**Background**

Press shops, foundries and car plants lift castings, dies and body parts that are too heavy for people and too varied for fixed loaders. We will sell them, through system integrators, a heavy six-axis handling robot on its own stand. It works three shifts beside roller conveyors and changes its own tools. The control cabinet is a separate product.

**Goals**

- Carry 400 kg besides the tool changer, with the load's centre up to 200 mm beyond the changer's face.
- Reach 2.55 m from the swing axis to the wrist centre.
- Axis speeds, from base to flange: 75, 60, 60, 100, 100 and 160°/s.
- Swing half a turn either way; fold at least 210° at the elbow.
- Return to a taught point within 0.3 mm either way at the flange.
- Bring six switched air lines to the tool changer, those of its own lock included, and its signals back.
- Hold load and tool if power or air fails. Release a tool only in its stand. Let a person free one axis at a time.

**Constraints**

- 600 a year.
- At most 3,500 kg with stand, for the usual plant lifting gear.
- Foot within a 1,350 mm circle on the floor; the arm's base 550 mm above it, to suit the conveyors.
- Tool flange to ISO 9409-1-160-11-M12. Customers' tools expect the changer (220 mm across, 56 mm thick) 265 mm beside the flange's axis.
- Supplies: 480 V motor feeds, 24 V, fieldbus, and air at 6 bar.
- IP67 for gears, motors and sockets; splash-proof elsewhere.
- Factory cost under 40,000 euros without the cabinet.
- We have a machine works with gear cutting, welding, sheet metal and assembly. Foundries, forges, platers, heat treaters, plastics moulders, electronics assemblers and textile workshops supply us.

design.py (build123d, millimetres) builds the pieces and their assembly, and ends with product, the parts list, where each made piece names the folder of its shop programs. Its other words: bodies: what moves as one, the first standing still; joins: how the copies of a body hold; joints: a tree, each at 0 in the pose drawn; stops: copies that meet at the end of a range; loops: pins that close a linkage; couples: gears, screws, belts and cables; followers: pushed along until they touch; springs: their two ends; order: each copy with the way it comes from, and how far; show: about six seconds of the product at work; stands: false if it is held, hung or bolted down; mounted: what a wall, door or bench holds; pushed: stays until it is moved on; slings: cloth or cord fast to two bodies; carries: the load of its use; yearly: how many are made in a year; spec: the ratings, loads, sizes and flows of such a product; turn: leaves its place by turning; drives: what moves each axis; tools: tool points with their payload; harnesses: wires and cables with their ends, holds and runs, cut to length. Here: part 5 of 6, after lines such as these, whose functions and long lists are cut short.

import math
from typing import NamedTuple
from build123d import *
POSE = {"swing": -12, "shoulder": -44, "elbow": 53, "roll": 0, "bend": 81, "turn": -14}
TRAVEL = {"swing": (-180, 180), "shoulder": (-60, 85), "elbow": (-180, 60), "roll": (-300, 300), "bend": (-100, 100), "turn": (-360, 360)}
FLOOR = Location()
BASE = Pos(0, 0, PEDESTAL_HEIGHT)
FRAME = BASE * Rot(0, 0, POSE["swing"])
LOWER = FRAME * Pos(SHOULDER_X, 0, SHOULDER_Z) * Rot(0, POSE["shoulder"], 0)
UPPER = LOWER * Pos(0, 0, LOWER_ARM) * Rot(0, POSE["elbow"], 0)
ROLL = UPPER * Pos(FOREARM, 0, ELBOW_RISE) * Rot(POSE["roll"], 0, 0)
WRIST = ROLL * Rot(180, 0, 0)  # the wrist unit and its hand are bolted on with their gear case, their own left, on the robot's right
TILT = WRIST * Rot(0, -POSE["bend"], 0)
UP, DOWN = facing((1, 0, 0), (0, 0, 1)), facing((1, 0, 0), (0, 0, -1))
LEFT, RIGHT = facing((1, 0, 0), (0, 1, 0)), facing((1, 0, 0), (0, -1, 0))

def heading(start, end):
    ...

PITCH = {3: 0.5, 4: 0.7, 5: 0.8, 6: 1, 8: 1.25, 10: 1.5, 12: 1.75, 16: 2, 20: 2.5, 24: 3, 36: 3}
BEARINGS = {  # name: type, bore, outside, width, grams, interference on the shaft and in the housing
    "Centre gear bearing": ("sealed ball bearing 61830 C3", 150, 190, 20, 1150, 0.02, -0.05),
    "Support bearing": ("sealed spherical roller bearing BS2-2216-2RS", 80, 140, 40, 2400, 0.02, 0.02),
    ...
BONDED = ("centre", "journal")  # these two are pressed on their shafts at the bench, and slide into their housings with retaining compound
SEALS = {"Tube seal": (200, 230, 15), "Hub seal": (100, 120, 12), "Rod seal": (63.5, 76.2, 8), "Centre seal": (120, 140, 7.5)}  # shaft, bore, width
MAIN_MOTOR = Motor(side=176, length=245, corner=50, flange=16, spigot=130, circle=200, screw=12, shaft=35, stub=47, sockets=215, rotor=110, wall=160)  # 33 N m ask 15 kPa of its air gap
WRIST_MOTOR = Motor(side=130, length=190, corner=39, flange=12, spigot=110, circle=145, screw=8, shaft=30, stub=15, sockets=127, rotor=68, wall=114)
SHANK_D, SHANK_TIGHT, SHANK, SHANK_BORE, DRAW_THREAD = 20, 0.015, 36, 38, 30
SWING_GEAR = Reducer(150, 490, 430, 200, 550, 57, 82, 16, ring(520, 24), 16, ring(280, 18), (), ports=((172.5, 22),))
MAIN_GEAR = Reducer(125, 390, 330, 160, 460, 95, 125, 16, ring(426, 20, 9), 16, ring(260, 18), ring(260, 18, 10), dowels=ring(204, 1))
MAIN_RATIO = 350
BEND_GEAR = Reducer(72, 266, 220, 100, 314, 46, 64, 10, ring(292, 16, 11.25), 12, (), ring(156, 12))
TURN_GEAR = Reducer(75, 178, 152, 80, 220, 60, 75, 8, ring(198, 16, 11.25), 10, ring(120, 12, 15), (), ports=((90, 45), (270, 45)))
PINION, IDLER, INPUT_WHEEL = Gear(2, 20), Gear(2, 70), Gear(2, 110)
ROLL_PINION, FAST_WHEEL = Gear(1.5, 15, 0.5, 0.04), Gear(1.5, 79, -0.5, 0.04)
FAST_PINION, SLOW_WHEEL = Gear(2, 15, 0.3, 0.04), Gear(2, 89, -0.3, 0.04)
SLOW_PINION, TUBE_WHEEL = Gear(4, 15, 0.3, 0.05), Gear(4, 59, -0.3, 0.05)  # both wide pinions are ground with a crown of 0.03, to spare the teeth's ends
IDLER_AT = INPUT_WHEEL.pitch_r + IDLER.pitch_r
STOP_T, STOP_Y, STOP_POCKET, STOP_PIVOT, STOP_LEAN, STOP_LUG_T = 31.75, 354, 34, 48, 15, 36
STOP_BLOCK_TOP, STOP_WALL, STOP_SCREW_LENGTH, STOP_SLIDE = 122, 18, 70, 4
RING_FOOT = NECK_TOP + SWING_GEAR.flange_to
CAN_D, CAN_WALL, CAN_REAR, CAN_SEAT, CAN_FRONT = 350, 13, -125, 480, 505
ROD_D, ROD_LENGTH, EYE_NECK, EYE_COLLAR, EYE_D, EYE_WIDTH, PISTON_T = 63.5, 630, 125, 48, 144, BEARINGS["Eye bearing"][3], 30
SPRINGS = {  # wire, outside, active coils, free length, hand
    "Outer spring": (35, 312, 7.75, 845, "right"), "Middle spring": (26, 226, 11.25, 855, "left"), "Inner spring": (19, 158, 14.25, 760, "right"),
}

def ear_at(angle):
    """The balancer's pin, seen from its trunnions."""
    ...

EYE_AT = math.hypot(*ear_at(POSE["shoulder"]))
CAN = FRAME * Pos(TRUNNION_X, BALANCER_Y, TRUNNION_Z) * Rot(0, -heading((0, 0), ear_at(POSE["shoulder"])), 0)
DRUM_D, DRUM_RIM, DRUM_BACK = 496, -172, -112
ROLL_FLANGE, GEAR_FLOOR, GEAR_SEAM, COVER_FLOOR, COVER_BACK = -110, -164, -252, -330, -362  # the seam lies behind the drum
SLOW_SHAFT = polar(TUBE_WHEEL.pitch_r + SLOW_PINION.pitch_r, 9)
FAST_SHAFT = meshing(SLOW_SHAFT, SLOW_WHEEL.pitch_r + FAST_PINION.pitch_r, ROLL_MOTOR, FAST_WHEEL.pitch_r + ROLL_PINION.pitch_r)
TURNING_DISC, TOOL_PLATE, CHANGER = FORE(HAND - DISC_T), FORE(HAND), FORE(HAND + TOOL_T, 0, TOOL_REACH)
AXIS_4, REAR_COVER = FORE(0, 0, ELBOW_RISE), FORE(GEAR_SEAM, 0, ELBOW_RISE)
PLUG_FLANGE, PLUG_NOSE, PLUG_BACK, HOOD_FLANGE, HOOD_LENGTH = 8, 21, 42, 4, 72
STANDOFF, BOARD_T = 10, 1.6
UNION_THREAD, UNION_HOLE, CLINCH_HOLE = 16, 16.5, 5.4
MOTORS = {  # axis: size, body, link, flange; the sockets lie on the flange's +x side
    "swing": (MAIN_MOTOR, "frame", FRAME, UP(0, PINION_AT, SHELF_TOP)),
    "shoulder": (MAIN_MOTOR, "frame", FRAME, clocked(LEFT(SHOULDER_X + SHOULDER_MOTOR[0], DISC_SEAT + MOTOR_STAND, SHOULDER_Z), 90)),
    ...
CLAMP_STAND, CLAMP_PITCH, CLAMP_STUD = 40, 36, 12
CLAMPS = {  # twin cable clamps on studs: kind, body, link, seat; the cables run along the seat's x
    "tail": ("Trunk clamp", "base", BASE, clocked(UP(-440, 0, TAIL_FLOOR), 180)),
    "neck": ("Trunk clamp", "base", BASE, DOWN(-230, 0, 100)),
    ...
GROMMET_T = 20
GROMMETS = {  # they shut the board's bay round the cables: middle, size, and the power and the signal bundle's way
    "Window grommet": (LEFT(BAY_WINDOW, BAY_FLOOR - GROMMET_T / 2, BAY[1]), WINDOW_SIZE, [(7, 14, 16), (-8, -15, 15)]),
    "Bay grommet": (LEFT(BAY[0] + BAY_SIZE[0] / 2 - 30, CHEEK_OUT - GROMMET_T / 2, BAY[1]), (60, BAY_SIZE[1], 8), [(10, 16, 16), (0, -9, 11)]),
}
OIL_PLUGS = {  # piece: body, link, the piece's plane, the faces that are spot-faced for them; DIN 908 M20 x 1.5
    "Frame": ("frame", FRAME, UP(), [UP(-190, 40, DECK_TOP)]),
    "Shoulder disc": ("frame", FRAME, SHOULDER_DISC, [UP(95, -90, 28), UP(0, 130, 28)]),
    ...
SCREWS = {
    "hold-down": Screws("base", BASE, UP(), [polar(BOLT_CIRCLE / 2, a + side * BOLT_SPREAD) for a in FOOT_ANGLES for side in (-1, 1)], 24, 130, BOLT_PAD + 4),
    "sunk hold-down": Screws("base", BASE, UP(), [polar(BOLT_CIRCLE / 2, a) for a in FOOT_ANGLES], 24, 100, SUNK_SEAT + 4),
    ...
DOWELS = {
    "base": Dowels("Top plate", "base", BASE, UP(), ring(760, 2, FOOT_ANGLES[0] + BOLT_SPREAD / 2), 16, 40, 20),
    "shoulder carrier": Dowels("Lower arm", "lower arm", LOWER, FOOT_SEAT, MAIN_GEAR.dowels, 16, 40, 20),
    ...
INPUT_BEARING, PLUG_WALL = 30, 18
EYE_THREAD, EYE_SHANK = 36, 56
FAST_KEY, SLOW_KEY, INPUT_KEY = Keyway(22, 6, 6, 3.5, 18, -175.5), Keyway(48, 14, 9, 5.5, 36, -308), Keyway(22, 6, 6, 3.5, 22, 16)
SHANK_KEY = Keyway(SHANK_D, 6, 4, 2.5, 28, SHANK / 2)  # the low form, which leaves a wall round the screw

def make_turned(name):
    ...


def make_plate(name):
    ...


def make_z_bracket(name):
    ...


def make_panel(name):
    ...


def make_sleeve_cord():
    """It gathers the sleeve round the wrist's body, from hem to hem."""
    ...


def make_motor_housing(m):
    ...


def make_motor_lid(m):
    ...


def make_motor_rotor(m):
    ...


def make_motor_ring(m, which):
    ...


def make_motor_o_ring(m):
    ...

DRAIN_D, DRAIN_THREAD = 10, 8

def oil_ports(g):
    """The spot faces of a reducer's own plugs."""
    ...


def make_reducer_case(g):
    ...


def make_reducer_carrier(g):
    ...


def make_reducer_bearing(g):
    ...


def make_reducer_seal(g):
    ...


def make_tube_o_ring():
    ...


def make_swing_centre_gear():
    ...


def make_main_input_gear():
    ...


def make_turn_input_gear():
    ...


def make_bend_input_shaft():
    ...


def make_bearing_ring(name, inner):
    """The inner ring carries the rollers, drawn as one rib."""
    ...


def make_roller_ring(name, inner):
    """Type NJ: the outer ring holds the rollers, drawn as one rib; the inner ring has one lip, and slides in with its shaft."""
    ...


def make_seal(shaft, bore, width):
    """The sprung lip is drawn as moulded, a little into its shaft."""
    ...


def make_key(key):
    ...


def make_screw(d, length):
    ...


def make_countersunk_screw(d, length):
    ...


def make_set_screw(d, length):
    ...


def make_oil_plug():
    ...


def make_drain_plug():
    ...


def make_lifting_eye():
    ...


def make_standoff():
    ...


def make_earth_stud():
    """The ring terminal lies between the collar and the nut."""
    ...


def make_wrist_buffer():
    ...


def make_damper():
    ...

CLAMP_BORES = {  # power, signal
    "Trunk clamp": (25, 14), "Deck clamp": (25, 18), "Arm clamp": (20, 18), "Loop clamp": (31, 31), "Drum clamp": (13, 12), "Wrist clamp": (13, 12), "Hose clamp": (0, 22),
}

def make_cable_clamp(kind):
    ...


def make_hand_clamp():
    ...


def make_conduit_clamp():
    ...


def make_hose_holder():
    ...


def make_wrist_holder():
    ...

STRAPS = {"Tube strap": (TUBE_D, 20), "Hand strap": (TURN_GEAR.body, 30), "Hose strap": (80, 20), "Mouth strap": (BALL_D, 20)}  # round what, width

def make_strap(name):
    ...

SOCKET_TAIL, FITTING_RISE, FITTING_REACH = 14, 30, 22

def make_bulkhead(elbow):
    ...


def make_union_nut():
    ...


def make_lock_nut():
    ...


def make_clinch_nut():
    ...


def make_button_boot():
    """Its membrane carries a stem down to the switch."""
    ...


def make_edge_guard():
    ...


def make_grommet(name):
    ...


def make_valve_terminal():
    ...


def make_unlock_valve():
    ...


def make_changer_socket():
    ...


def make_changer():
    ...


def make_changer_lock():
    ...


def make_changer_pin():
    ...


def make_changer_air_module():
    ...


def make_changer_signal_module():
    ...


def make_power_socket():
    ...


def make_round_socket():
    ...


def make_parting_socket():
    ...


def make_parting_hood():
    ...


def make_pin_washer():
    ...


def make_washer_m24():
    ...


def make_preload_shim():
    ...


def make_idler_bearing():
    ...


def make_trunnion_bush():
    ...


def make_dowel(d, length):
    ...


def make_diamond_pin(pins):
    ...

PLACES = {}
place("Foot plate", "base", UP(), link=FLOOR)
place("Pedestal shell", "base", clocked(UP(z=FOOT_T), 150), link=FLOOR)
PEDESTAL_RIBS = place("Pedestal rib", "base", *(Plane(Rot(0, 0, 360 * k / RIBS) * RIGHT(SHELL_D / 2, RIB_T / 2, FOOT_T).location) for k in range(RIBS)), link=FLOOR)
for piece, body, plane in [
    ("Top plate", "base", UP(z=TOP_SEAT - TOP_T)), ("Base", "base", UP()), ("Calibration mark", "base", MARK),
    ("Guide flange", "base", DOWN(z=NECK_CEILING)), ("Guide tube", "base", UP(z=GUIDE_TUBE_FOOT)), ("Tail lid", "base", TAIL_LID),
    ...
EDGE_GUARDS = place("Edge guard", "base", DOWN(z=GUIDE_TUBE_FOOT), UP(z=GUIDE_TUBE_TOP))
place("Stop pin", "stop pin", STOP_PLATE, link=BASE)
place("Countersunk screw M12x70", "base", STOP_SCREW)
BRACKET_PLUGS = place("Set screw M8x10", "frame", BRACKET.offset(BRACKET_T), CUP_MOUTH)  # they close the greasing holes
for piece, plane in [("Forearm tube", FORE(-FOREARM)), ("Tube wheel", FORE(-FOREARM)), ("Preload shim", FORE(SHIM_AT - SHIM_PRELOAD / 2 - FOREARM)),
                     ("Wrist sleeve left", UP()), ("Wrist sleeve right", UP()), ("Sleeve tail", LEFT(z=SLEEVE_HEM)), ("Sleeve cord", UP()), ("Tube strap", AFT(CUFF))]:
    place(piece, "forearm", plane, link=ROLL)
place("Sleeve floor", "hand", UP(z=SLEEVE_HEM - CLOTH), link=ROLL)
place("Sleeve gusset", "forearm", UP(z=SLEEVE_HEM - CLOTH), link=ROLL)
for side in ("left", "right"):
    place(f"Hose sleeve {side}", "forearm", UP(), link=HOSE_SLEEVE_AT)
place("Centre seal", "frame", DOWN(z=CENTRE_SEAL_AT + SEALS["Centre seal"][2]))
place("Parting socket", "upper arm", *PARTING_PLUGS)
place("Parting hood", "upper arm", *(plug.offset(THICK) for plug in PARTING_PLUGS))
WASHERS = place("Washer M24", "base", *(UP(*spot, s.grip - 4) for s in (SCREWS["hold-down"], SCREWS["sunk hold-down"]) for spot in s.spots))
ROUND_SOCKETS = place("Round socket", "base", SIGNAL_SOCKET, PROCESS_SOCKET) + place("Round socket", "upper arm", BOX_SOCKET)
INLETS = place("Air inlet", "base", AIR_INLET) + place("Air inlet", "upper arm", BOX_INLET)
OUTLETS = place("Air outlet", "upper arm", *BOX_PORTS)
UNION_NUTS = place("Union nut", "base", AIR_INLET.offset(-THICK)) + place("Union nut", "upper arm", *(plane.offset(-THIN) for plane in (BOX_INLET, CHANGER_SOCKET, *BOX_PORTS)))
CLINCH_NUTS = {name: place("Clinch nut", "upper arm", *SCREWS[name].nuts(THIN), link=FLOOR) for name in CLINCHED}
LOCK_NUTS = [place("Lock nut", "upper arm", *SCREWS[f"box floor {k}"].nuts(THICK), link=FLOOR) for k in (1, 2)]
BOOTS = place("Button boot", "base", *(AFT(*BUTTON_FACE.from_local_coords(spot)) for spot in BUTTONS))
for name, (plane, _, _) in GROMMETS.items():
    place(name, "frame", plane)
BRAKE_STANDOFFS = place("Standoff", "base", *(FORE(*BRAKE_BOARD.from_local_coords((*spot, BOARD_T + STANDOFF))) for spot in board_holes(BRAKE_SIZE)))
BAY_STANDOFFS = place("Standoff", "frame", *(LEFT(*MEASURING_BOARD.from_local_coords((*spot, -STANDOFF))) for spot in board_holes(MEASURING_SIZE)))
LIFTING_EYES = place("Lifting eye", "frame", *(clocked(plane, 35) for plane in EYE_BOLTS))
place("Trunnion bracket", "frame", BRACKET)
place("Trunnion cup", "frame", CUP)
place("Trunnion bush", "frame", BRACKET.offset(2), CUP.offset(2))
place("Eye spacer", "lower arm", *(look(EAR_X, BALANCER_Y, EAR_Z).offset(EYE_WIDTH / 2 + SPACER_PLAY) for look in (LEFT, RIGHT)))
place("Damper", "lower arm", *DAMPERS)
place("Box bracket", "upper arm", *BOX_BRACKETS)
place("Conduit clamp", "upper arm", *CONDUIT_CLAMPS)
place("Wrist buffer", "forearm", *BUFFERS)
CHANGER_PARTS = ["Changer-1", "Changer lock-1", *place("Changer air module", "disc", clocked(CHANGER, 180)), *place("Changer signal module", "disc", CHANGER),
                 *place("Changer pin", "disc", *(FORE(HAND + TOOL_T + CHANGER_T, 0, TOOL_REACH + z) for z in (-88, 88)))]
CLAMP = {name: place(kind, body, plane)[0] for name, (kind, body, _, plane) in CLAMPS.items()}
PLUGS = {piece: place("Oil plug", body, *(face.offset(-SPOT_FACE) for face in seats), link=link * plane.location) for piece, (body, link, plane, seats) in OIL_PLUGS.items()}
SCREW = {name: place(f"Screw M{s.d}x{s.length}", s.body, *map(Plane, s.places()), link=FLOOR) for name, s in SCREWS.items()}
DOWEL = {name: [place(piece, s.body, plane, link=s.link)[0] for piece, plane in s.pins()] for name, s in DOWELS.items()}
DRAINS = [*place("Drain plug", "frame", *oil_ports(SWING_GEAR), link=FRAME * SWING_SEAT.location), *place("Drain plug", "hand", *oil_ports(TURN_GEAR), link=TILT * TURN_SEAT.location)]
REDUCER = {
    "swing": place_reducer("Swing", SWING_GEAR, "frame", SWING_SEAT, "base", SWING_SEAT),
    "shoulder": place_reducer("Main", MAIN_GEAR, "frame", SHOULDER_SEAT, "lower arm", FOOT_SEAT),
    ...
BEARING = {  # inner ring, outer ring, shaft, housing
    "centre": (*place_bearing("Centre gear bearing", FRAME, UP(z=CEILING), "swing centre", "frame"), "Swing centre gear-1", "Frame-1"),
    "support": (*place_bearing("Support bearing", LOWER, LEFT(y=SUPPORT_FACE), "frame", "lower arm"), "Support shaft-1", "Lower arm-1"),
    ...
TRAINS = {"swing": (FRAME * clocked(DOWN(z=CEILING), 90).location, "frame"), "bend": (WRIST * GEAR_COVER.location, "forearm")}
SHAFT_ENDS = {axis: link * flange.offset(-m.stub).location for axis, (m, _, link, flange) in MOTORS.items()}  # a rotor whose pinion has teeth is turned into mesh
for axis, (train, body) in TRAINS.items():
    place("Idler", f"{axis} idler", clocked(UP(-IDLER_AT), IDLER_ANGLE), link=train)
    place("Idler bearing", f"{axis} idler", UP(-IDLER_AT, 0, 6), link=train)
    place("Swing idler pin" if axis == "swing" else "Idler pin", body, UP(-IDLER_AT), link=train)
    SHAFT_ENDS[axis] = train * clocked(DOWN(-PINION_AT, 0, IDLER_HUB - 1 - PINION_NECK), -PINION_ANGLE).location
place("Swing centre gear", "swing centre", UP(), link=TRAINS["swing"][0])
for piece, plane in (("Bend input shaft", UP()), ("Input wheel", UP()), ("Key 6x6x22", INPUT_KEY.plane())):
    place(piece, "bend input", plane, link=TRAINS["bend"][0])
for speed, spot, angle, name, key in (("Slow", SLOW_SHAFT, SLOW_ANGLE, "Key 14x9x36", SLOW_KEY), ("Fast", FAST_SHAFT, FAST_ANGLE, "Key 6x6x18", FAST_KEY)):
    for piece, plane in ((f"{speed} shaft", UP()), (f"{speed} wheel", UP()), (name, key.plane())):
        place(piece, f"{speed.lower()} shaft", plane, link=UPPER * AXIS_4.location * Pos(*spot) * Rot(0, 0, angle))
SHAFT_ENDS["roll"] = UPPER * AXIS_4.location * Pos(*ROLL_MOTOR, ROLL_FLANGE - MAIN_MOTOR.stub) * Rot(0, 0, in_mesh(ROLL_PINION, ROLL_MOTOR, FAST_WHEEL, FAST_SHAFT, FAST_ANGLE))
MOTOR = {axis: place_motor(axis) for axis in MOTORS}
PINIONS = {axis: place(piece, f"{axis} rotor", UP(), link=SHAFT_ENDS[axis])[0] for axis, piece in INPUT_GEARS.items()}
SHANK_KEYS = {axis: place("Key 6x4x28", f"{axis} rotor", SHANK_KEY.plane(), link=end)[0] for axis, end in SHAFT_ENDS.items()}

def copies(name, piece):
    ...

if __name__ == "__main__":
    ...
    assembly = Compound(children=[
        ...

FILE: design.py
        *copies("Sleeve gusset", make_plate("Sleeve gusset")),  # Sleeve gusset
        *copies("Sleeve tail", make_panel("Sleeve tail")),  # Sleeve tail
        *copies("Hose sleeve left", make_panel("Hose sleeve left")),  # Hose sleeve left
        *copies("Hose sleeve right", make_panel("Hose sleeve right")),  # Hose sleeve right
        *copies("Parting bracket", make_z_bracket("Parting bracket")),  # Parting bracket
        *copies("Button guard", make_plate("Button guard")),  # Button guard
        *copies("Swing idler pin", make_turned("Swing idler pin")),  # Swing idler pin
        *copies("Main motor housing", make_motor_housing(MAIN_MOTOR)),  # Main motor housing
        *copies("Main motor lid", make_motor_lid(MAIN_MOTOR)),  # Main motor lid
        *copies("Main motor stator", make_motor_ring(MAIN_MOTOR, "stator")),  # Main motor stator
        *copies("Main motor rotor", make_motor_rotor(MAIN_MOTOR)),  # Main motor rotor
        *copies("Main motor brake", make_motor_ring(MAIN_MOTOR, "brake")),  # Main motor brake
        *copies("Main motor resolver", make_motor_ring(MAIN_MOTOR, "resolver")),  # Main motor resolver
        *copies("Main motor bearing", make_motor_ring(MAIN_MOTOR, "bearing")),  # Main motor bearing
        *copies("Main motor O ring", make_motor_o_ring(MAIN_MOTOR)),  # Main motor O ring
        *copies("Wrist motor housing", make_motor_housing(WRIST_MOTOR)),  # Wrist motor housing
        *copies("Wrist motor lid", make_motor_lid(WRIST_MOTOR)),  # Wrist motor lid
        *copies("Wrist motor stator", make_motor_ring(WRIST_MOTOR, "stator")),  # Wrist motor stator
        *copies("Wrist motor rotor", make_motor_rotor(WRIST_MOTOR)),  # Wrist motor rotor
        *copies("Wrist motor brake", make_motor_ring(WRIST_MOTOR, "brake")),  # Wrist motor brake
        *copies("Wrist motor resolver", make_motor_ring(WRIST_MOTOR, "resolver")),  # Wrist motor resolver
        *copies("Wrist motor bearing", make_motor_ring(WRIST_MOTOR, "bearing")),  # Wrist motor bearing
        *copies("Wrist motor O ring", make_motor_o_ring(WRIST_MOTOR)),  # Wrist motor O ring
        *copies("Swing reducer case", make_reducer_case(SWING_GEAR)),  # Swing reducer case
        *copies("Swing reducer carrier", make_reducer_carrier(SWING_GEAR)),  # Swing reducer carrier
        *copies("Swing reducer bearing", make_reducer_bearing(SWING_GEAR)),  # Swing reducer bearing
        *copies("Swing reducer seal", make_reducer_seal(SWING_GEAR)),  # Swing reducer seal
        *copies("Swing reducer O ring", make_tube_o_ring()),  # Swing reducer O ring
        *copies("Swing centre gear", make_swing_centre_gear()),  # Swing centre gear
        *copies("Main reducer case", make_reducer_case(MAIN_GEAR)),  # Main reducer case
        *copies("Main reducer carrier", make_reducer_carrier(MAIN_GEAR)),  # Main reducer carrier
        *copies("Main reducer bearing", make_reducer_bearing(MAIN_GEAR)),  # Main reducer bearing
        *copies("Main reducer seal", make_reducer_seal(MAIN_GEAR)),  # Main reducer seal
        *copies("Main input gear", make_main_input_gear()),  # Main input gear
        *copies("Bend reducer case", make_reducer_case(BEND_GEAR)),  # Bend reducer case
        *copies("Bend reducer carrier", make_reducer_carrier(BEND_GEAR)),  # Bend reducer carrier
        *copies("Bend reducer bearing", make_reducer_bearing(BEND_GEAR)),  # Bend reducer bearing
        *copies("Bend reducer seal", make_reducer_seal(BEND_GEAR)),  # Bend reducer seal
        *copies("Bend input shaft", make_bend_input_shaft()),  # Bend input shaft
        *copies("Turn reducer case", make_reducer_case(TURN_GEAR)),  # Turn reducer case
        *copies("Turn reducer carrier", make_reducer_carrier(TURN_GEAR)),  # Turn reducer carrier
        *copies("Turn reducer bearing", make_reducer_bearing(TURN_GEAR)),  # Turn reducer bearing
        *copies("Turn reducer seal", make_reducer_seal(TURN_GEAR)),  # Turn reducer seal
        *copies("Turn input gear", make_turn_input_gear()),  # Turn input gear
        *copies("Centre gear bearing inner", make_bearing_ring("Centre gear bearing", True)),  # Centre gear bearing inner
        *copies("Centre gear bearing outer", make_bearing_ring("Centre gear bearing", False)),  # Centre gear bearing outer
        *copies("Support bearing inner", make_bearing_ring("Support bearing", True)),  # Support bearing inner
        *copies("Support bearing outer", make_bearing_ring("Support bearing", False)),  # Support bearing outer
        *copies("Eye bearing inner", make_bearing_ring("Eye bearing", True)),  # Eye bearing inner
        *copies("Eye bearing outer", make_bearing_ring("Eye bearing", False)),  # Eye bearing outer
        *copies("Front tube bearing inner", make_bearing_ring("Front tube bearing", True)),  # Front tube bearing inner
        *copies("Front tube bearing outer", make_bearing_ring("Front tube bearing", False)),  # Front tube bearing outer
        *copies("Rear tube bearing inner", make_bearing_ring("Rear tube bearing", True)),  # Rear tube bearing inner
        *copies("Rear tube bearing outer", make_bearing_ring("Rear tube bearing", False)),  # Rear tube bearing outer
        *copies("Slow shaft bearing inner", make_roller_ring("Slow shaft bearing", True)),  # Slow shaft bearing inner
        *copies("Slow shaft bearing outer", make_roller_ring("Slow shaft bearing", False)),  # Slow shaft bearing outer
        *copies("Fast shaft bearing inner", make_roller_ring("Fast shaft bearing", True)),  # Fast shaft bearing inner
        *copies("Fast shaft bearing outer", make_roller_ring("Fast shaft bearing", False)),  # Fast shaft bearing outer
        *copies("Input bearing inner", make_bearing_ring("Input bearing", True)),  # Input bearing inner
        *copies("Input bearing outer", make_bearing_ring("Input bearing", False)),  # Input bearing outer
        *copies("Journal bearing inner", make_bearing_ring("Journal bearing", True)),  # Journal bearing inner
        *copies("Journal bearing outer", make_bearing_ring("Journal bearing", False)),  # Journal bearing outer
        *copies("Tube seal", make_seal(*SEALS["Tube seal"])),  # Tube seal
        *copies("Hub seal", make_seal(*SEALS["Hub seal"])),  # Hub seal
        *copies("Rod seal", make_seal(*SEALS["Rod seal"])),  # Rod seal
        *copies("Centre seal", make_seal(*SEALS["Centre seal"])),  # Centre seal
        *copies("Trunk clamp", make_cable_clamp("Trunk clamp")),  # Trunk clamp
        *copies("Deck clamp", make_cable_clamp("Deck clamp")),  # Deck clamp
        *copies("Arm clamp", make_cable_clamp("Arm clamp")),  # Arm clamp
        *copies("Loop clamp", make_cable_clamp("Loop clamp")),  # Loop clamp
        *copies("Drum clamp", make_cable_clamp("Drum clamp")),  # Drum clamp
        *copies("Wrist clamp", make_cable_clamp("Wrist clamp")),  # Wrist clamp
        *copies("Hose clamp", make_cable_clamp("Hose clamp")),  # Hose clamp
        *copies("Hand clamp", make_hand_clamp()),  # Hand clamp
        *copies("Screw M24x130", make_screw(24, 130)),  # Screw M24x130
        *copies("Screw M24x100", make_screw(24, 100)),  # Screw M24x100
        *copies("Screw M16x60", make_screw(16, 60)),  # Screw M16x60
        *copies("Screw M6x16", make_screw(6, 16)),  # Screw M6x16
        *copies("Screw M4x8", make_screw(4, 8)),  # Screw M4x8
        *copies("Screw M3x6", make_screw(3, 6)),  # Screw M3x6
        *copies("Screw M16x50", make_screw(16, 50)),  # Screw M16x50
        *copies("Screw M16x80", make_screw(16, 80)),  # Screw M16x80
        *copies("Screw M16x70", make_screw(16, 70)),  # Screw M16x70
        *copies("Screw M12x35", make_screw(12, 35)),  # Screw M12x35
        *copies("Screw M8x20", make_screw(8, 20)),  # Screw M8x20
        *copies("Screw M10x30", make_screw(10, 30)),  # Screw M10x30
        *copies("Screw M12x40", make_screw(12, 40)),  # Screw M12x40
        *copies("Screw M16x130", make_screw(16, 130)),  # Screw M16x130
        *copies("Screw M10x25", make_screw(10, 25)),  # Screw M10x25
        *copies("Screw M10x20", make_screw(10, 20)),  # Screw M10x20
        *copies("Screw M8x100", make_screw(8, 100)),  # Screw M8x100
        *copies("Screw M4x10", make_screw(4, 10)),  # Screw M4x10
        *copies("Screw M6x10", make_screw(6, 10)),  # Screw M6x10
        *copies("Screw M10x90", make_screw(10, 90)),  # Screw M10x90
        *copies("Screw M4x16", make_screw(4, 16)),  # Screw M4x16
        *copies("Screw M5x12", make_screw(5, 12)),  # Screw M5x12
        *copies("Screw M12x45", make_screw(12, 45)),  # Screw M12x45
        *copies("Screw M10x35", make_screw(10, 35)),  # Screw M10x35
        *copies("Screw M8x30", make_screw(8, 30)),  # Screw M8x30
        *copies("Screw M6x20", make_screw(6, 20)),  # Screw M6x20
        *copies("Screw M12x70", make_screw(12, 70)),  # Screw M12x70
        *copies("Screw M8x45", make_screw(8, 45)),  # Screw M8x45
        *copies("Screw M8x80", make_screw(8, 80)),  # Screw M8x80
        *copies("Screw M10x60", make_screw(10, 60)),  # Screw M10x60
        *copies("Countersunk screw M12x70", make_countersunk_screw(12, STOP_SCREW_LENGTH)),  # Countersunk screw M12x70
        *copies("Set screw M8x10", make_set_screw(8, 10)),  # Set screw M8x10
        *copies("Lock nut", make_lock_nut()),  # Lock nut
        *copies("Clinch nut", make_clinch_nut()),  # Clinch nut
        *copies("Union nut", make_union_nut()),  # Union nut
        *copies("Preload shim", make_preload_shim()),  # Preload shim
        *copies("Edge guard", make_edge_guard()),  # Edge guard
        *copies("Button boot", make_button_boot()),  # Button boot
        *copies("Window grommet", make_grommet("Window grommet")),  # Window grommet
        *copies("Bay grommet", make_grommet("Bay grommet")),  # Bay grommet
        *copies("Washer M24", make_washer_m24()),  # Washer M24
        *copies("Pin washer", make_pin_washer()),  # Pin washer
        *copies("Idler bearing", make_idler_bearing()),  # Idler bearing
        *copies("Trunnion bush", make_trunnion_bush()),  # Trunnion bush
        *copies("Key 6x6x22", make_key(INPUT_KEY)),  # Key 6x6x22
        *copies("Key 6x6x18", make_key(FAST_KEY)),  # Key 6x6x18
        *copies("Key 6x4x28", make_key(SHANK_KEY)),  # Key 6x4x28
        *copies("Key 14x9x36", make_key(SLOW_KEY)),  # Key 14x9x36
        *copies("Dowel 16x40", make_dowel(16, 40)),  # Dowel 16x40
        *copies("Dowel 12x40", make_dowel(12, 40)),  # Dowel 12x40
        *copies("Dowel 6x16", make_dowel(6, 16)),  # Dowel 6x16
        *copies("Diamond pin 16x40", make_diamond_pin(DOWELS["base"])),  # Diamond pin 16x40
        *copies("Diamond pin 12x40", make_diamond_pin(DOWELS["rear cover"])),  # Diamond pin 12x40
        *copies("Diamond pin 12x30", make_diamond_pin(DOWELS["tool"])),  # Diamond pin 12x30
        *copies("Diamond pin 8x20", make_diamond_pin(DOWELS["wrist"])),  # Diamond pin 8x20
        *copies("Diamond pin 6x16", make_diamond_pin(DOWELS["gear cover"])),  # Diamond pin 6x16
        *copies("Lifting eye", make_lifting_eye()),  # Lifting eye
        *copies("Oil plug", make_oil_plug()),  # Oil plug
        *copies("Drain plug", make_drain_plug()),  # Drain plug
        *copies("Damper", make_damper()),  # Damper
        *copies("Wrist buffer", make_wrist_buffer()),  # Wrist buffer
        *copies("Standoff", make_standoff()),  # Standoff
        *copies("Earth stud", make_earth_stud()),  # Earth stud
        *copies("Power socket", make_power_socket()),  # Power socket
        *copies("Round socket", make_round_socket()),  # Round socket
        *copies("Parting socket", make_parting_socket()),  # Parting socket
        *copies("Parting hood", make_parting_hood()),  # Parting hood
        *copies("Air inlet", make_bulkhead(False)),  # Air inlet
        *copies("Air outlet", make_bulkhead(True)),  # Air outlet
        *copies("Valve terminal", make_valve_terminal()),  # Valve terminal
        *copies("Unlock valve", make_unlock_valve()),  # Unlock valve
        *copies("Changer socket", make_changer_socket()),  # Changer socket
        *copies("Conduit clamp", make_conduit_clamp()),  # Conduit clamp
        *copies("Hose holder", make_hose_holder()),  # Hose holder
        *copies("Tube strap", make_strap("Tube strap")),  # Tube strap
        *copies("Hand strap", make_strap("Hand strap")),  # Hand strap
        *copies("Wrist holder", make_wrist_holder()),  # Wrist holder
        *copies("Mouth strap", make_strap("Mouth strap")),  # Mouth strap
        *copies("Hose strap", make_strap("Hose strap")),  # Hose strap
        *copies("Sleeve cord", make_sleeve_cord()),  # Sleeve cord
        *copies("Changer", make_changer()),  # Changer
        *copies("Changer lock", make_changer_lock()),  # Changer lock
        *copies("Changer pin", make_changer_pin()),  # Changer pin
        *copies("Changer air module", make_changer_air_module()),  # Changer air module
        *copies("Changer signal module", make_changer_signal_module()),  # Changer signal module
    ])


# ---------------------------------------------------------------- pieces
ORANGE, BLACK, GREY, ZINC, DARK = "#e4621f paint", "black paint", "#c4c6c8 paint", "zinc steel", "blackened steel"
IRON, ALLOY, MILD, DEEP, CASE, TOUGH = "ductile iron", "aluminium A356", "mild steel S235", "steel DC01", "case-hardening steel 16MnCr5", "alloy steel 42CrMo4"
MADE = [
    (MILD, BLACK, ["Foot plate", "Pedestal shell", "Pedestal rib", "Top plate"]),
    (IRON, ORANGE, ["Base", "Frame", "Shoulder disc", "Lower arm", "Arm housing", "Forearm tube", "Wrist housing", "Tilt housing", "Balancer can", "Trunnion bracket", "Rod eye"]),
    (ALLOY, ORANGE, ["Rear cover", "Gear cover", "Side cover", "Can cap"]),
    (MILD, ORANGE, ["Tail lid", "Bay cover"]), ("structural steel S355", ORANGE, ["Can plate"]), (MILD, ORANGE, ["Calibration mark", "Calibration plate"]),
    (MILD, "#dcdcd8 paint", ["Stop pin"]),
    (MILD, ZINC, ["Connector plate", "Box bracket"]), (MILD, "chrome", ["Guide flange", "Guide tube"]),
    (DEEP, GREY, ["Valve box", "Box lid"]),
    (IRON, "cast iron", ["Piston"]), ("cast iron", ORANGE, ["Rod guide"]), ("hardened shaft steel", "chrome", ["Pull rod"]), ("spring steel", DARK, list(SPRINGS)),
    (TOUGH, ORANGE, ["Support shaft", "Trunnion cup"]), (TOUGH, DARK, ["Eye pin", "Wrist journal", "Turning disc"]), ("steel C45", DARK, ["Eye spacer", "Motor plate", "Motor adapter"]),
    (CASE, "steel", ["Pinion", "Roll pinion", "Idler", "Idler pin", "Input wheel", "Fast shaft", "Fast wheel", "Slow shaft", "Slow wheel", "Tube wheel"]),
    ("aluminium 7075-T6", "aluminium", ["Tool plate"]), ("ABS", "black plastic", ["Cable guard"]), ("FR4", "green plastic", ["Measurement board", "Brake release board"]),
    ("fabric", "#b4b3b8 fabric", ["Wrist sleeve left", "Wrist sleeve right", "Sleeve floor", "Sleeve gusset", "Sleeve tail"]), ("fabric", "#bba676 fabric", ["Hose sleeve left", "Hose sleeve right"]),
    (MILD, ZINC, ["Parting bracket", "Button guard"]), (CASE, "steel", ["Swing idler pin"]),
]


def thread(d, start, end, male, spot=(0, 0), pitch=0):
    return {"male": male, "d": d, "pitch": pitch or PITCH[d], "from": [*spot, start], "to": [*spot, end]}


def bought(name, finish, grams, *threads, material="steel"):
    return {"bought": name, "finish": finish, "grams": grams, "material": material, **({"threads": list(threads)} if threads else {})}


def motor_parts(name, m, sold_as, grams):
    parts = {"housing": (ORANGE, 0.27), "lid": (ORANGE, 0.015), "stator": ("copper", 0.37), "rotor": ("steel", 0.19), "brake": (DARK, 0.12), "resolver": ("aluminium", 0.015), "bearing": ("steel", 0.01)}
    sold_as += "; hollow shaft end with keyway and draw thread"
    threads = {"rotor": [thread(8, SHANK_BORE - m.stub, SHANK_BORE + DRAW_THREAD - m.stub, False)]}
    return {**{f"{name} {part}": bought(sold_as, finish, round(share * grams), *threads.get(part, ())) for part, (finish, share) in parts.items()},
            f"{name} O ring": bought(sold_as, "black rubber", 4, material="rubber NBR")}


def reducer_parts(name, g, sold_as, grams, input_part, input_grams):
    tapped = [thread(g.screw, 0, 1.7 * g.screw, False, spot) for spot in g.tapped]
    ports = [{**thread(DRAIN_D, 0, 0, False, pitch=1), "from": list(port.origin), "to": list(port.offset(-DRAIN_THREAD - 2).origin)} for port in oil_ports(g)]
    return {f"{name} reducer case": bought(sold_as, ORANGE, round(0.36 * grams), *ports), f"{name} reducer carrier": bought(sold_as, DARK, round(0.58 * grams), *tapped),
            f"{name} reducer bearing": bought(sold_as, "steel", round(0.03 * grams)), f"{name} reducer seal": bought(sold_as, "black rubber", round(0.001 * grams), material="rubber FKM"),
            input_part: bought(sold_as, "steel", input_grams)}


CHANGER_NAME = "pneumatic tool changer, robot side, 500 kg, which stays locked without air; air module, locked, unlocked and tool sensors, coded tool-stand switch"
SWING_NAME = "hollow cycloidal reducer 41 to 1, 8800 N m, with main bearings and centre gear"
PIECES = {
    **{name: {"folder": name.lower().replace(" ", "_"), "material": material, "finish": finish} for material, finish, names in MADE for name in names},
    **motor_parts("Main motor", MAIN_MOTOR, "AC servo motor 480 V, 3600 rpm, 12 kW S3, 33 N m at 16 A, 100 N m peak, back EMF 125 per 1000 rpm, with resolver, thermistor and 24 V spring brake", 29000),
    **motor_parts("Wrist motor", WRIST_MOTOR, "AC servo motor 480 V, 4500 rpm, 6.5 kW S3, 15 N m at 9 A, 42 N m peak, back EMF 100 per 1000 rpm, with resolver, thermistor and 24 V spring brake", 12500),
    **reducer_parts("Swing", SWING_GEAR, SWING_NAME, 172000, "Swing centre gear", 6500),
    "Swing reducer O ring": bought(SWING_NAME, "black rubber", 4, material="rubber NBR"),
    **reducer_parts("Main", MAIN_GEAR, f"cycloidal reducer {MAIN_RATIO} to 1, 9800 N m, with main bearings and offset input gear", 108000, "Main input gear", 370),
    **reducer_parts("Bend", BEND_GEAR, "cycloidal reducer 43 to 1, 3100 N m, with main bearings and input shaft", 31000, "Bend input shaft", 300),
    **reducer_parts("Turn", TURN_GEAR, "cycloidal reducer 121 to 1, 1500 N m, with main bearings and input gear", 14000, "Turn input gear", 290),
    **{f"{name} {which}": bought(f"{kind}, {d} x {outside} x {width}" + f", its separable {which} ring" * (" NJ" in kind), "steel", round(share * grams))
       for name, (kind, d, outside, width, grams, _, _) in BEARINGS.items() for which, share in zip(("inner", "outer"), (0.25, 0.75) if " NJ" in kind else (0.5, 0.5))},
    **{name: bought(f"lip seal {d} x {bore} x {width}", "black rubber", round(d), material="rubber FKM") for name, (d, bore, width) in SEALS.items()},
    # A unit of several materials is listed with the one that holds it: the clamps' jaws are polyamide, the dampers' and buffers' bodies rubber
    **{name: bought(f"twin cable clamp {a} and {b} on an M8 steel stud" if a else f"cable clamp {b} on an M8 steel stud", "black plastic", 70, thread(8, 0, -CLAMP_STUD, True)) for name, (a, b) in CLAMP_BORES.items()},

    # Socket screws from M8 to M16 are of class 12.9. All but the hold-down screws go in with thread locker.
    **{f"Screw M{s.d}x{s.length}": {"bought": f"ISO4762 M{s.d}x{s.length}", "finish": DARK if "rotor" in s.body else ORANGE if s.d >= 8 and s.body != "disc" else ZINC} if s.d < 24
       else bought(f"socket cap screw M24 x {s.length}, 8.8", ZINC, 170 + 3 * s.length, thread(24, 0, -s.length, True)) for s in SCREWS.values()},
    "Countersunk screw M12x70": {"bought": "ISO10642 M12x70", "finish": DARK},
    "Set screw M8x10": {"bought": "ISO4026 M8x10", "finish": ORANGE},
    "Lock nut": {"bought": "ISO7040 M6", "finish": ZINC},
    "Clinch nut": {"bought": "CLINCH M4", "finish": ZINC},
    "Union nut": bought("back nut for a bulkhead fitting, fine thread 16 x 1", "nickel", 3, thread(UNION_THREAD, 0, -2.5, False, pitch=1), material="brass"),
    "Preload shim": bought("laminated peel shim 141 x 164, sold 2 thick in layers of 0.025, drawn as peeled", "steel", 45),
    "Edge guard": bought("open rubber bushing with a wide brim, for a cable tube of 120", "black rubber", 42, material="rubber NBR"),
    "Button boot": bought("silicone sealing boot with stem, for a hole of 13", "black rubber", 1, material="silicone rubber"),
    **{name: bought(f"split two-way grommet {size[0]} x {size[1]} x {GROMMET_T}, drawn as it sits", "black rubber", 80, material="rubber NBR") for name, (_, size, _) in GROMMETS.items()},
    "Washer M24": bought("hardened washer 25 x 44 x 4", ZINC, 32),
    "Idler bearing": bought("needle bearing HK2520, 25 x 32 x 20", "steel", 33),
    "Trunnion bush": bought("bronze plain bearing bush 70 x 80 x 40", "bronze", 410, material="phosphor bronze"),
    "Key 6x6x22": bought("parallel key DIN6885 A 6 x 6 x 22", "steel", 6),
    "Key 6x6x18": bought("parallel key DIN6885 A 6 x 6 x 18", "steel", 5),
    "Key 6x4x28": bought("low parallel key DIN6885-3 A 6 x 4 x 28", "steel", 5),
    "Key 14x9x36": bought("parallel key DIN6885 A 14 x 9 x 36", "steel", 33),
    **{piece: bought(f"hardened {'dowel pin ISO 8734' if 'Dowel' in piece else 'diamond locating pin'}, {s.d} m6 x {s.length}", "steel", round(0.006 * s.d**2 * s.length))
       for s in DOWELS.values() for piece, _ in s.pins()},
    "Pin washer": bought("hardened washer DIN6340, 10.5 x 28 x 4", ZINC, 17),
    "Lifting eye": bought("high-tensile eye bolt M20, 2000 kg at any angle", ZINC, 420, thread(20, 0, -30, True)),
    "Oil plug": bought("screw plug DIN908 M20x1.5 with captive profile seal", ZINC, 42, thread(20, 0, -14, True, pitch=1.5)),
    "Drain plug": bought("screw plug DIN908 M10x1 with captive profile seal", ZINC, 7, thread(DRAIN_D, 0, -DRAIN_THREAD, True, pitch=1)),
    "Damper": bought("polyurethane damper block 76 x 40 x 52 on a steel foot", "black rubber", 330),
    "Wrist buffer": bought("rubber buffer 30 x 28 with M8 stud", "black rubber", 40, thread(8, 0, -10, True)),
    "Standoff": bought("hexagon standoff M3 x 10, male and female", "brass", 2, thread(3, 0, -5, True), thread(3, STANDOFF, STANDOFF - 7, False), material="brass"),
    "Earth stud": bought("earth stud M6 with collar and nut", "brass", 14, thread(6, 0, -10, True), material="brass"),
    "Power socket": bought("heavy-duty modular panel socket, size 24B, 690 V, 16 pins of 40 A and 16 of 16 A", "aluminium", 420, material="aluminium"),
    "Round socket": bought("M23 panel socket, 12 pins, square flange", "nickel", 60, material="brass"),
    "Parting socket": bought("heavy-duty flanged socket with gland, size 3A, 600 V, coded insert", "#4a4c50 paint", 70, *(thread(4, 0, -PLUG_FLANGE, False, spot) for spot in SCREWS["parting plug 1"].spots), material="zinc"),
    "Parting hood": bought("heavy-duty screw-locked hood with gland, size 3A, 600 V, coded insert", "#4a4c50 paint", 90, material="zinc"),
    "Air inlet": bought("push-in bulkhead union M16x1 for hose", "nickel", 35, thread(UNION_THREAD, 0, -SOCKET_TAIL, True, pitch=1), material="brass"),
    "Air outlet": bought("push-in bulkhead elbow M16x1 for hose", "nickel", 40, thread(UNION_THREAD, 0, -SOCKET_TAIL, True, pitch=1), material="brass"),
    "Valve terminal": bought("valve terminal, six solenoid valves 24 V 1 W, four inputs and one output, fieldbus", "aluminium", 1600, material="aluminium"),
    "Unlock valve": bought("pneumatic solenoid valve 3/2, 24 V 3 W, closed and vented at rest, with foot and push-in fittings", "aluminium", 140, material="aluminium"),
    "Changer socket": bought("M12 panel socket, 8 pins, with panel thread 16 x 1", "nickel", 21, thread(UNION_THREAD, 0, -SOCKET_TAIL, True, pitch=1), material="brass"),
    "Hand clamp": bought("split saddle clamp for cables of 10 and 7, one above the other", "black plastic", 9, material="PA6"),
    "Conduit clamp": bought("conduit holder NW 48 with M6 inserts", "black plastic", 150, *(thread(6, 0, 9, False, spot) for spot in SCREWS["conduit clamp 1"].spots), material="PA6"),
    "Wrist holder": bought("ball clamp for a conduit end NW 48, with hose grip and gliding eye, on a steel post with a four-hole foot", "black plastic", 1400),
    "Hose holder": bought("bell-mouthed hose clamp 26 with a sleeve cuff, on a steel arm with a two-hole foot", "black plastic", 1100),
    **{name: bought(f"hook-and-loop webbing strap {width} x {round(3.5 * inside, -1):.0f}", "black fabric", inside // 8, material="fabric") for name, (inside, width) in STRAPS.items()},
    "Sleeve cord": bought("braided polyester cord 5 x 1300, drawn without its knots", "black fabric", 20, material="fabric"),
    "Changer": bought(CHANGER_NAME, "#2b2826 paint", 6200, material="aluminium"),
    "Changer lock": bought(CHANGER_NAME, "steel", 2000),
    "Changer pin": bought(CHANGER_NAME, "steel", 60),
    "Changer air module": bought(CHANGER_NAME, "aluminium", 600, material="aluminium"),
    "Changer signal module": bought(CHANGER_NAME, "#2b2826 paint", 300, material="aluminium"),
}
PIECES["Rod eye"]["threads"] = [thread(EYE_THREAD, EYE_NECK + 6, EYE_NECK + EYE_SHANK, True)]
PIECES["Pull rod"]["threads"] = [thread(EYE_THREAD, ROD_LENGTH, ROD_LENGTH - EYE_SHANK - 6, False)]


# ---------------------------------------------------------------- motion
def at(link, *point):
    return [round(v, 4) for v in (link * Pos(*point)).position]


def way(link, *vector):
    return [round(v, 6) for v in (link * Pos(*vector)).position - link.position]


def hinge(name, on, moves, link, plane):
    travel = {"range": [end - POSE[name] for end in TRAVEL[name]]} if name in TRAVEL else {}
    return {"name": name, "type": "hinge", "on": on, "moves": moves, "at": at(link, *plane.origin), "axis": way(link, *plane.z_dir), **travel}


def mesh(follows, wheel, wheel_copy, drive, driver, driver_copy):
    return {"follows": follows, "drive": drive, "ratio": -driver.teeth / wheel.teeth, "between": [wheel_copy, driver_copy]}


def reduction(follows, drive, ratio, input_copy):
    return {"follows": follows, "drive": drive, "ratio": ratio, "between": [input_copy, REDUCER[drive][1]], "unit": True}


EAR_PATH = [ear_at(angle) for angle in range(TRAVEL["shoulder"][0], TRAVEL["shoulder"][1] + 1)]
STROKE = [math.hypot(*ear) - EYE_AT for ear in EAR_PATH]
ROCK = [heading((0, 0), ear_at(POSE["shoulder"])) - heading((0, 0), ear) for ear in EAR_PATH]
JOINTS = [
    hinge("swing", "base", "frame", BASE, UP(z=RING_FOOT)),
    hinge("shoulder", "frame", "lower arm", LOWER, LEFT()),
    hinge("elbow", "lower arm", "upper arm", UPPER, LEFT(y=DRUM_RIM)),
    hinge("roll", "upper arm", "forearm", UPPER, AXIS_4),
    hinge("bend", "forearm", "hand", ROLL, LEFT()),
    hinge("turn", "hand", "disc", TILT, TURNING_DISC),
    {**hinge("balancer rock", "frame", "can", CAN, LEFT()), "range": [round(min(ROCK), 2), round(max(ROCK), 2)]},
    {"name": "balancer stroke", "type": "slide", "on": "can", "moves": "rod", "at": at(CAN, CAN_FRONT, 0, 0), "axis": way(CAN, 1, 0, 0), "range": [math.floor(10 * min(STROKE)) / 10, math.ceil(10 * max(STROKE)) / 10]},
    {**hinge("stop pin", "base", "stop pin", BASE, LEFT(0, STOP_Y - STOP_POCKET / 2, STOP_PIVOT)), "range": [0, 2 * STOP_LEAN]},
    *(hinge(f"{axis} rotor", body, f"{axis} rotor", link, Plane(flange.origin, z_dir=-flange.z_dir if axis in TRAINS else flange.z_dir)) for axis, (_, body, link, flange) in MOTORS.items()),
    *(hinge(f"{axis} idler", body, f"{axis} idler", train, UP(-IDLER_AT, 0, 16)) for axis, (train, body) in TRAINS.items()),
    hinge("swing centre", "frame", "swing centre", TRAINS["swing"][0], UP()),
    hinge("bend input", "forearm", "bend input", TRAINS["bend"][0], UP(z=INPUT_BEARING)),
    hinge("slow shaft", "upper arm", "slow shaft", UPPER * AXIS_4.location, UP(*SLOW_SHAFT, GEAR_SEAM)),
    hinge("fast shaft", "upper arm", "fast shaft", UPPER * AXIS_4.location, UP(*FAST_SHAFT, GEAR_SEAM)),
]
COUPLES = [
    reduction("swing centre", "swing", 41, "Swing centre gear-1"),
    mesh("swing idler", IDLER, "Idler-1", "swing centre", INPUT_WHEEL, "Swing centre gear-1"),
    mesh("swing rotor", PINION, "Pinion-1", "swing idler", IDLER, "Idler-1"),
    reduction("shoulder rotor", "shoulder", -MAIN_RATIO, PINIONS["shoulder"]),
    reduction("elbow rotor", "elbow", MAIN_RATIO, PINIONS["elbow"]),
    mesh("slow shaft", SLOW_PINION, "Slow shaft-1", "roll", TUBE_WHEEL, "Tube wheel-1"),
    mesh("fast shaft", FAST_PINION, "Fast shaft-1", "slow shaft", SLOW_WHEEL, "Slow wheel-1"),
    mesh("roll rotor", ROLL_PINION, "Roll pinion-1", "fast shaft", FAST_WHEEL, "Fast wheel-1"),
    reduction("bend input", "bend", 43, "Bend input shaft-1"),
    mesh("bend idler", IDLER, "Idler-2", "bend input", INPUT_WHEEL, "Input wheel-1"),
    mesh("bend rotor", PINION, "Pinion-2", "bend idler", IDLER, "Idler-2"),
    reduction("turn rotor", "turn", -121, PINIONS["turn"]),
]
# Overall ratios 225.5, 350, 350, 122.9, 236.5 and 121, at 85% (axis 4: 92%); the controller limits the peaks of axes 2 to 6.
# The balancer bears the load that comes of the lower arm's lean; the shoulder's drive holds the overhang of upper arm and payload, ahead or behind.
RATINGS = {"swing": (6300, 19000, 75), "shoulder": (9800, 28000, 60), "elbow": (9800, 24000, 60), "roll": (3700, 7000, 100), "bend": (3010, 7500, 100), "turn": (1500, 3700, 160)}
CLOTHS = ["Sleeve floor-1", "Wrist sleeve left-1", "Wrist sleeve right-1", "Sleeve tail-1", "Sleeve gusset-1"]
HOSE_CLOTHS = ["Hose sleeve left-1", "Hose sleeve right-1"]
# Screwed faces that hold oil are closed with flange sealant, and the sheet covers are bedded in non-setting sealant; neither film is drawn
JOINS = [
    *([a, b, "weld"] for a in ("Foot plate-1", "Top plate-1") for b in ("Pedestal shell-1", *PEDESTAL_RIBS)),  # MAG fillets
    *([rib, "Pedestal shell-1", "weld"] for rib in PEDESTAL_RIBS),
    ["Guide tube-1", "Guide flange-1", "weld"],  # TIG
    ["Rod eye-1", "Pull rod-1", "glue"],  # screwed home with high-strength thread locker
    *(join for name, (inner, outer, shaft, housing) in BEARING.items() for join in ([inner, shaft, "press"], [outer, housing, "glue" if name in BONDED else "press"])),
    *([PINIONS[axis], MOTOR[axis][0], "press"] for axis in MOTORS),
    *([pin, f"{DOWELS[name].piece}-1", "press"] for name, pins in DOWEL.items() for pin in pins),
    *([nut, "Valve box-1", "press"] for nuts in CLINCH_NUTS.values() for nut in nuts),
    *([boot, "Connector plate-1", "press"] for boot in BOOTS), *([guard, "Guide tube-1", "press"] for guard in EDGE_GUARDS),
    *([f"{name}-1", "Frame-1", "glue"] for name in GROMMETS),  # pushed in with adhesive sealant, which fills the casting's scatter
    *([a, b, "press"] for a, b in [
        ("Support shaft-1", "Frame-1"), ("Swing idler pin-1", "Frame-1"), ("Idler pin-1", "Motor plate-1"), ("Idler bearing-1", "Idler-1"), ("Idler bearing-2", "Idler-2"),
        ("Trunnion bush-1", "Trunnion bracket-1"), ("Trunnion bush-2", "Trunnion cup-1"), ("Rod seal-1", "Rod guide-1"), ("Tube seal-1", "Arm housing-1"), ("Hub seal-1", "Rear cover-1"),
        ("Eye spacer-1", "Lower arm-1"), ("Eye spacer-2", "Lower arm-1"), ("Centre seal-1", "Frame-1"),
        ("Slow wheel-1", "Slow shaft-1"), ("Fast wheel-1", "Fast shaft-1"), ("Input wheel-1", "Bend input shaft-1"), ("Wrist journal-1", "Tilt housing-1"), ("Trunnion cup-1", "Frame-1")]),
    *([f"Wrist sleeve {side}-1", other, "sew"] for side in ("left", "right") for other in ("Tube strap-1", "Sleeve floor-1")),
    *(["Sleeve gusset-1", other, "sew"] for other in CLOTHS[:-1]),
    *([name, strap, "sew"] for name in HOSE_CLOTHS for strap in ("Mouth strap-1", "Hose strap-1")),
    *([a, b, "sew"] for a, b in [("Wrist sleeve left-1", "Wrist sleeve right-1"), ("Hose sleeve left-1", "Hose sleeve right-1"), ("Sleeve tail-1", "Sleeve floor-1"),
                                 ("Sleeve tail-1", "Wrist sleeve right-1"), ("Sleeve floor-1", "Hand strap-1")]),
    ["Tube strap-1", "Forearm tube-1", "tie"], ["Hand strap-1", "Turn reducer case-1", "tie"], ["Hose strap-1", "Hose holder-1", "tie"],  # hook-and-loop straps
    ["Mouth strap-1", "Wrist holder-1", "tie"], ["Sleeve cord-1", "Wrist sleeve right-1", "tie"],
]

# ---------------------------------------------------------------- order of assembly
AHEAD, BEHIND, FROM_LEFT, FROM_RIGHT, ABOVE, BELOW = (1, 0, 0), (-1, 0, 0), (0, 1, 0), (0, -1, 0), (0, 0, 1), (0, 0, -1)


def put(names, link=None, side=None, travel=300):
    step = {"put": [names] if isinstance(names, str) else list(names)}
    return step if link is None else {**step, "from": way(link, *side), "travel": travel}


def lead(names, link, *moves):
    """A way in of several moves, listed from the place outward."""
    return {**put(names), "path": [way(link, *move) for move in moves]}


def from_both_sides(name, names=None):
    """Screws or their washers under an overhang: each comes in from its own side."""
    s = SCREWS[name]
    sides = [math.copysign(1, s.plane.from_local_coords(spot).Y) for spot in s.spots]
    return [lead([n for n, own in zip(names or SCREW[name], sides) if own == side], s.link, s.plane.z_dir * (s.length + 45), (0, 600 * side, 0)) for side in (-1, 1)]


def screw(name, travel=0):
    s = SCREWS[name]
    return put(SCREW[name], s.link, s.plane.z_dir, travel or s.length + 20)


def group(name, steps, link, side, travel):
    return [{"group": name, "steps": steps}, put(f"@{name}", link, side, travel)]


def fit_motor(axis, *out):
    _, _, link, flange = MOTORS[axis]
    gear = group(f"{axis} gear", [put(PINIONS[axis]), put(SHANK_KEYS[axis], SHAFT_ENDS[axis], AHEAD, 30)], link, -flange.z_dir, 80)
    return [{"group": f"{axis} motor", "steps": [put(MOTOR[axis]), *gear, screw(f"{axis} gear", 120)]},
            lead(f"@{axis} motor", link, *(out or [flange.z_dir * 400])), screw(f"{axis} motor", 250)]


def fit_idler(axis, k, pin):
    train = TRAINS[axis][0]
    return [{"group": f"{axis} idler", "steps": [put(f"Idler-{k}"), put(f"Idler bearing-{k}", train, ABOVE, 40)]},
            lead(f"@{axis} idler", train, (0, 0, 20), (20, 0, 0), (0, 0, 200)), put(pin, train, ABOVE, 200)]


def fit_dowels(name, travel=60):
    return put(DOWEL[name], DOWELS[name].link, DOWELS[name].plane.z_dir, travel)


def fit_drain(k):
    return put(DRAINS[k], PLACES["Drain plug"][k][1], ABOVE, 40)


def fit_outer_rings(end, side):
    """The roller bearings' outer rings at one end of the gear shafts."""
    return put([BEARING[f"{speed} {end}"][1] for speed in ("slow", "fast")], UPPER, side, 200)


def fit_gear_shaft(speed, key, wheel_side):
    """Its rear bearing's inner ring follows when both shafts are in."""
    name = speed.lower()
    return group(f"{name} shaft", [put(f"{speed} shaft-1"), put(key, PLACES[f"{speed} shaft"][0][1], AHEAD, 30), put(f"{speed} wheel-1", UPPER, wheel_side, 100),
                                   put(BEARING[f"{name} front"][0], UPPER, AHEAD, 50)], UPPER, BEHIND, 240)


def fit_clamp(name, *out):
    _, _, link, plane = CLAMPS[name]
    return lead(CLAMP[name], link, plane.z_dir * (CLAMP_STUD + 2 if out else 200), *out)


def fit_plugs(piece):
    _, link, plane, seats = OIL_PLUGS[piece]
    return put(PLUGS[piece], link * plane.location, seats[0].z_dir, 60)


def fit_bearing(name, link, side, travel=200):
    return put(BEARING[name][:2], link, side, travel)


PEDESTAL_STEPS = [put("Foot plate-1"), put("Pedestal shell-1", FLOOR, ABOVE), put(PEDESTAL_RIBS, FLOOR, ABOVE, 600), put("Top plate-1", FLOOR, ABOVE), fit_dowels("base")]
TURRET_STEPS = [
    put("Frame-1"), put("Centre seal-1", FRAME, BELOW, 200), *fit_idler("swing", 1, "Swing idler pin-1"), put("Pin washer-1", FRAME, ABOVE, 60), screw("swing pin"),
    *group("centre gear", [put("Swing centre gear-1"), fit_bearing("centre", FRAME, ABOVE, 60)], FRAME, BELOW, 300),
    put([*REDUCER["swing"], "Swing reducer O ring-1"], FRAME, BELOW), screw("swing case"), fit_drain(0),
    *group("base", [put("Base-1"), put("Stop pin-1", BASE, ABOVE, 130), put("Countersunk screw M12x70-1", BASE, FROM_LEFT, 80)], BASE, BELOW, 300), screw("swing carrier", 250),
    *group("guide", [put("Guide flange-1"), put("Guide tube-1", BASE, ABOVE, 40), put(EDGE_GUARDS[0], BASE, BELOW, 30)], BASE, BELOW, 480),
    screw("guide tube", 200), put(EDGE_GUARDS[1], BASE, ABOVE, 30), fit_clamp("neck", (60, 0, 0), (0, 0, -150)),
]
PANEL_STEPS = [
    put("Connector plate-1"), put(["Power socket-1", *ROUND_SOCKETS[:2], INLETS[0]], BASE, BEHIND, 60), *(screw(f"{name} socket") for name in ("power", "signal", "process")),
    put(UNION_NUTS[0], BASE, AHEAD, 30), put(BOOTS, BASE, BEHIND, 30), put(BRAKE_STANDOFFS, BASE, AHEAD, 30), put("Brake release board-1", BASE, AHEAD, 50), screw("brake board"),
    put("Button guard-1", BASE, BEHIND, 30), screw("button guard"),
]
# A press squeezes the springs, and a hydraulic ram through the can's plate holds them until the arm runs in its reducer; these tools are left out
BALANCER_STEPS = [
    put("Balancer can-1"), put("Rod guide-1", CAN, AHEAD, 160), screw("rod guide"), put("Rod seal-1", CAN, AHEAD, 40), put([f"{name}-1" for name in SPRINGS], CAN, BEHIND, 650),
    *group("plunger", [put("Pull rod-1"), put("Piston-1", CAN, BEHIND, 60), screw("piston")], CAN, BEHIND, 780),
    put("Can plate-1", CAN, BEHIND, 50), screw("can plate"),
    *group("eye", [put("Rod eye-1"), fit_bearing("eye", CAN, FROM_LEFT, 70)], CAN, AHEAD, 100),
]
LOWER_STEPS = [
    put("Lower arm-1"), fit_bearing("support", LOWER, FROM_RIGHT), put([f"Damper-{k}" for k in (1, 2, 3, 4)], LOWER, FROM_LEFT), *(screw(f"damper {k}", 90) for k in (1, 2, 3, 4)),
    fit_clamp("shank", (0, 0, -400), (300, 0, 0)), fit_clamp("hood", (0, 0, 460)), fit_dowels("elbow carrier"),
    *group("balancer", BALANCER_STEPS, CAN, (-0.6, 0, -0.8), 400), put("Eye spacer-1", LOWER, FROM_LEFT, 200), put("Eye spacer-2", LOWER, FROM_RIGHT, 200),
    put("Eye pin-1", LOWER, FROM_RIGHT, 500), screw("eye pin"),
]
UPPER_STEPS = [
    put("Arm housing-1"), fit_bearing("tube rear", UPPER, BEHIND), fit_outer_rings("front", BEHIND), fit_bearing("tube front", UPPER, AHEAD),
    put("Tube seal-1", UPPER, AHEAD, 60), put("Forearm tube-1", UPPER, AHEAD, 500), fit_dowels("tube wheel", 200), *fit_gear_shaft("Fast", "Key 6x6x18-1", AHEAD),
    put("Preload shim-1", UPPER, BEHIND, 200), put("Tube wheel-1", UPPER, BEHIND, 200), screw("tube wheel", 200), *fit_gear_shaft("Slow", "Key 14x9x36-1", BEHIND),
    put([BEARING[name][0] for name in ("slow rear", "fast rear")], UPPER, BEHIND, 50), fit_dowels("rear cover"),
    *group("rear cover", [put("Rear cover-1"), fit_outer_rings("rear", AHEAD), put("Hub seal-1", UPPER, AHEAD, 120)], UPPER, BEHIND, 160),
    screw("rear cover", 140), fit_plugs("Rear cover"), fit_plugs("Arm housing"), put(REDUCER["elbow"], UPPER, FROM_RIGHT, 100), screw("elbow case", 160),
    *fit_motor("roll", (7, 0, 0), (0, 0, 4.5), (0, 16, 4), (81, 0, 0), (0, 300, 0)), *(fit_clamp(name) for name in ("crown", "nose", "drum")), *fit_motor("elbow"),
    put("Parting bracket-1", UPPER, FROM_LEFT, 100), screw("parting bracket", 150), lead(["Parting socket-1", "Parting socket-2"], UPPER, (-25, 0, 0), (0, 250, 0)),
    put(["Parting hood-1", "Parting hood-2"], UPPER, AHEAD, 80), screw("parting plug 1", 90), screw("parting plug 2", 90), fit_clamp("bracket"),
]
WRIST_STEPS = [
    put("Wrist housing-1"), put(["Wrist buffer-1", "Wrist buffer-2"], WRIST, AHEAD, 400), fit_clamp("wrist", (-100, 0, 0)), put("Tilt housing-1", WRIST, AHEAD, 350),
    put(REDUCER["bend"], WRIST, FROM_LEFT, 120), screw("bend case"), screw("bend carrier", 120),
    *group("journal", [put("Wrist journal-1"), fit_bearing("journal", WRIST, FROM_LEFT, 80)], WRIST, FROM_RIGHT, 90),
    *group("bend drive", [put("Motor plate-1"), *fit_motor("bend")], WRIST, FROM_LEFT, 300), screw("motor plate"), *fit_idler("bend", 2, "Idler pin-1"),
    *group("input shaft", [put("Bend input shaft-1"), put("Key 6x6x22-1", WRIST, AHEAD, 30), put("Input wheel-1", WRIST, FROM_LEFT, 80)], WRIST, FROM_LEFT, 120),
    fit_dowels("gear cover"), fit_dowels("wrist"),
    *group("gear cover", [put("Gear cover-1"), fit_bearing("input", WRIST, FROM_RIGHT, 70)], WRIST, FROM_LEFT, 80), screw("gear cover", 70), fit_plugs("Gear cover"),
    *group("turn drive", [put("Motor adapter-1"), *fit_motor("turn")], TILT, AHEAD, 320), put(REDUCER["turn"], TILT, AHEAD, 120), screw("turn case", 130),
    put("Hand clamp-1", WRIST, FROM_RIGHT, 40), screw("hand clamp"), fit_drain(1), fit_drain(2), put("Turning disc-1", TILT, AHEAD, 60), screw("turning disc", 70),
]
BOX_STEPS = [
    put("Valve box-1"), *(put(nuts, UPPER, -SCREWS[name].plane.z_dir, 20) for name, nuts in CLINCH_NUTS.items()),
    put(["Valve terminal-1", "Unlock valve-1"], UPPER, ABOVE, 200), screw("valves", 200), screw("unlock valve", 200), put(["Conduit clamp-1", "Conduit clamp-2", *OUTLETS], UPPER, FROM_LEFT, 60),
    screw("conduit clamp 1"), screw("conduit clamp 2"), put([ROUND_SOCKETS[2], INLETS[1], "Changer socket-1"], UPPER, BEHIND, 60), screw("box socket"),
    put(UNION_NUTS[1:3], UPPER, AHEAD, 20), put(UNION_NUTS[3:], UPPER, FROM_RIGHT, 30),
]
ORDER = [
    *PEDESTAL_STEPS, *group("turret", TURRET_STEPS, FLOOR, ABOVE, 200), *from_both_sides("hold-down", WASHERS[:8]), *from_both_sides("sunk hold-down", WASHERS[8:]),
